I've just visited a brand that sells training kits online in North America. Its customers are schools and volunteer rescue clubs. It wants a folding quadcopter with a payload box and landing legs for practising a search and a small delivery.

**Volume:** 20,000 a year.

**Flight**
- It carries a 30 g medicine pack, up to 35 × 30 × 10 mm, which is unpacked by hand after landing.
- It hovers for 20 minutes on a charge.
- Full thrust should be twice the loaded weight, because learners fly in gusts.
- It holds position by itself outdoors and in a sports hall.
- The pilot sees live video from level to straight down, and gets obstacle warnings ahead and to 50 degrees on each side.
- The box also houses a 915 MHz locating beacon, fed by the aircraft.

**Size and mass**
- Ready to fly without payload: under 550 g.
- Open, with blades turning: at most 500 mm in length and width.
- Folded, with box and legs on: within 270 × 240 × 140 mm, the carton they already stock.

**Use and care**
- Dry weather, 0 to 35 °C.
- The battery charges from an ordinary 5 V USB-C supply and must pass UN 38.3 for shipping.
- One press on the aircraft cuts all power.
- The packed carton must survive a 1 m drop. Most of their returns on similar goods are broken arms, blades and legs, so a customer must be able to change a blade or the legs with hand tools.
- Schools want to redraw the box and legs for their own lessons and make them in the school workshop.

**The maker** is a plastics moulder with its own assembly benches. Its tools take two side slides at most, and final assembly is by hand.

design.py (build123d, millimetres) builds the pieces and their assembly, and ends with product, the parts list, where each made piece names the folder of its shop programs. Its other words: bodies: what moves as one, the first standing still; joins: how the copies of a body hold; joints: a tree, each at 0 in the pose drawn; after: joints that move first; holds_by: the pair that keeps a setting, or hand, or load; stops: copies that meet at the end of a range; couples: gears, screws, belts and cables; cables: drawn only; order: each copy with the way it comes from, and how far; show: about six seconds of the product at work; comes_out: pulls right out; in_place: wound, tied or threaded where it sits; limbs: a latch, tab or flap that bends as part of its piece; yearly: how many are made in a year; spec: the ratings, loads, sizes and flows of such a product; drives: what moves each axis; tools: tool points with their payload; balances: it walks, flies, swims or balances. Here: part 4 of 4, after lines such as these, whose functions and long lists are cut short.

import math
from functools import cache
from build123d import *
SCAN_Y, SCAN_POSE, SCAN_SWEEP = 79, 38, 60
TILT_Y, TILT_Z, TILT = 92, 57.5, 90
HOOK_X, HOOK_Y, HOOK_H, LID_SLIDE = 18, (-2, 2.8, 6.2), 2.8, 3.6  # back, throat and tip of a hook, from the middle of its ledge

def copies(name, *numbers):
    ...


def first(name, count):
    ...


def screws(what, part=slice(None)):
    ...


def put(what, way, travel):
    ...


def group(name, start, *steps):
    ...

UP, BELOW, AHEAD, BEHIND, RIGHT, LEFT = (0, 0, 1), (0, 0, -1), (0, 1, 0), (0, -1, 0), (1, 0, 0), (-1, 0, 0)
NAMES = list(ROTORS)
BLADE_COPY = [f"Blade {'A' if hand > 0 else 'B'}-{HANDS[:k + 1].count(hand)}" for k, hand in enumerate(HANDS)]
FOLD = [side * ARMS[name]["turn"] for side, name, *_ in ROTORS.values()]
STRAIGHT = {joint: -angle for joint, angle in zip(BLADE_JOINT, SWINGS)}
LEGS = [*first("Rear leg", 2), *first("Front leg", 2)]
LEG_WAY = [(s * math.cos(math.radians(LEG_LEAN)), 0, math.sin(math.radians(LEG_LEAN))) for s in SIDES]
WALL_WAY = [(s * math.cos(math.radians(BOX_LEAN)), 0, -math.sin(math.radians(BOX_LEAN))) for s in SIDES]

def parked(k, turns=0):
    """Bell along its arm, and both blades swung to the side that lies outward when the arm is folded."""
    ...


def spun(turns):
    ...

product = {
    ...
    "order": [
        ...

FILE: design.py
        group("battery", "Battery case-1", put(["@cells", "@protection", "@charger"], UP, 30), put("Battery lid-1", UP, 10)),  # tabs and leads are joined first, and all goes in together
        group("shelf", "Box shelf-1", {"put": ["Payload strap-1"], "in_place": "threaded"}),
        group("beacon", "Beacon board-1", put("Tap connector-2", UP, 10)),
        group("box", "Box base-1", put(["Box rear wall-1", "Box front wall-1"], UP, 25), put("Tap grommet-1", AHEAD, 6), put("Foam tape-3", UP, 25), put("@beacon", UP, 25), put("@shelf", UP, 20), put(first("Box ledge", 2), UP, 10),
              put("Box right wall-1", RIGHT, 10), put("Box left wall-1", LEFT, 10), put("Grommet-1", WALL_WAY[1], 10), put("Antenna-1", LEFT, 10), put(first("Magnet", 2), UP, 10), put(first("Saddle cheek", 2), BELOW, 10)),
        group("lid", "Box lid-1", put("Lid frame-1", BELOW, 10), put(copies("Magnet", 3, 4), BELOW, 10), put(first("Lid hook", 4), BELOW, 10)),
        group("legs", "Saddle plate-1", put(first("Saddle former", 2), UP, 10), *[put(leg_copy, LEG_WAY[k % 2], 12) for k, leg_copy in enumerate(LEGS)]),
        {"put": ["Lower shell-1"]},
        put("Power button-1", UP, 15), put("Button nut-1", BELOW, 10),
        put("@gimbal", BELOW, 15), put("@contacts", UP, 40), put("@hatch", BELOW, 12), put(screws("belly cover"), BELOW, 12),
        put("Video board-1", UP, 15), put(screws("video board"), UP, 15), put("Compass-1", UP, 15), put(screws("compass"), UP, 15),
        *[put(f"@{n}", UP, 25) for n in NAMES], put(first("Detent leaf", 4), UP, 20),
        put("Hinge bridge-1", UP, 10), put("Deck-1", UP, 25), put(screws("hinges"), UP, 15), put(screws("deck"), BELOW, 30),
        put("@controller", UP, 20), put(screws("main board"), UP, 15),
        put("@top", UP, 40), put(screws("shells"), BELOW, 45),
        put("@battery", BEHIND, 120),
        put(first("Foam tape", 2), UP, 10), put("@box", UP, 70), put(first("Saddle nut", 2), RIGHT, 6), put(copies("Saddle nut", 3, 4), LEFT, 6),
        put("@legs", BELOW, 25), put(first("Saddle screw", 4), BELOW, 20),
        {"put": ["@lid"], "path": [[0, -LID_SLIDE, 0], [0, 0, 12]]},
        put(BLADE_COPY, UP, 10), put(first("Blade screw", 8), UP, 10)],
    "show": [
        {"move": {**spun(0.5), **STRAIGHT}, "seconds": 0.8, "steady": True},
        {"move": {**spun(1.5), "scan": SCAN_POSE + SCAN_SWEEP, "tilt": -45}, "seconds": 1.2, "steady": True},
        {"move": {**spun(2.5), "scan": SCAN_POSE - SCAN_SWEEP, "tilt": -TILT}, "seconds": 1.2, "steady": True},
        {"move": {**{k: v for i in range(4) for k, v in parked(i, 3).items()}, "scan": SCAN_POSE, "tilt": 0}, "seconds": 1},
        {"move": {f"{n} fold": FOLD[k] for k, n in enumerate(NAMES) if k > 1}, "seconds": 0.9},
        {"move": {f"{n} fold": FOLD[k] for k, n in enumerate(NAMES) if k < 2}, "seconds": 0.9}],
    "spec": {"grams": 450,
             "volts": 11.1, "watts": 70, "run_hours": 0.33,  # in hover
             "loads": [{"on": f"Motor base-{k}", "newtons": 2.6, "way": UP} for k in range(1, 5)]},  # full thrust
}
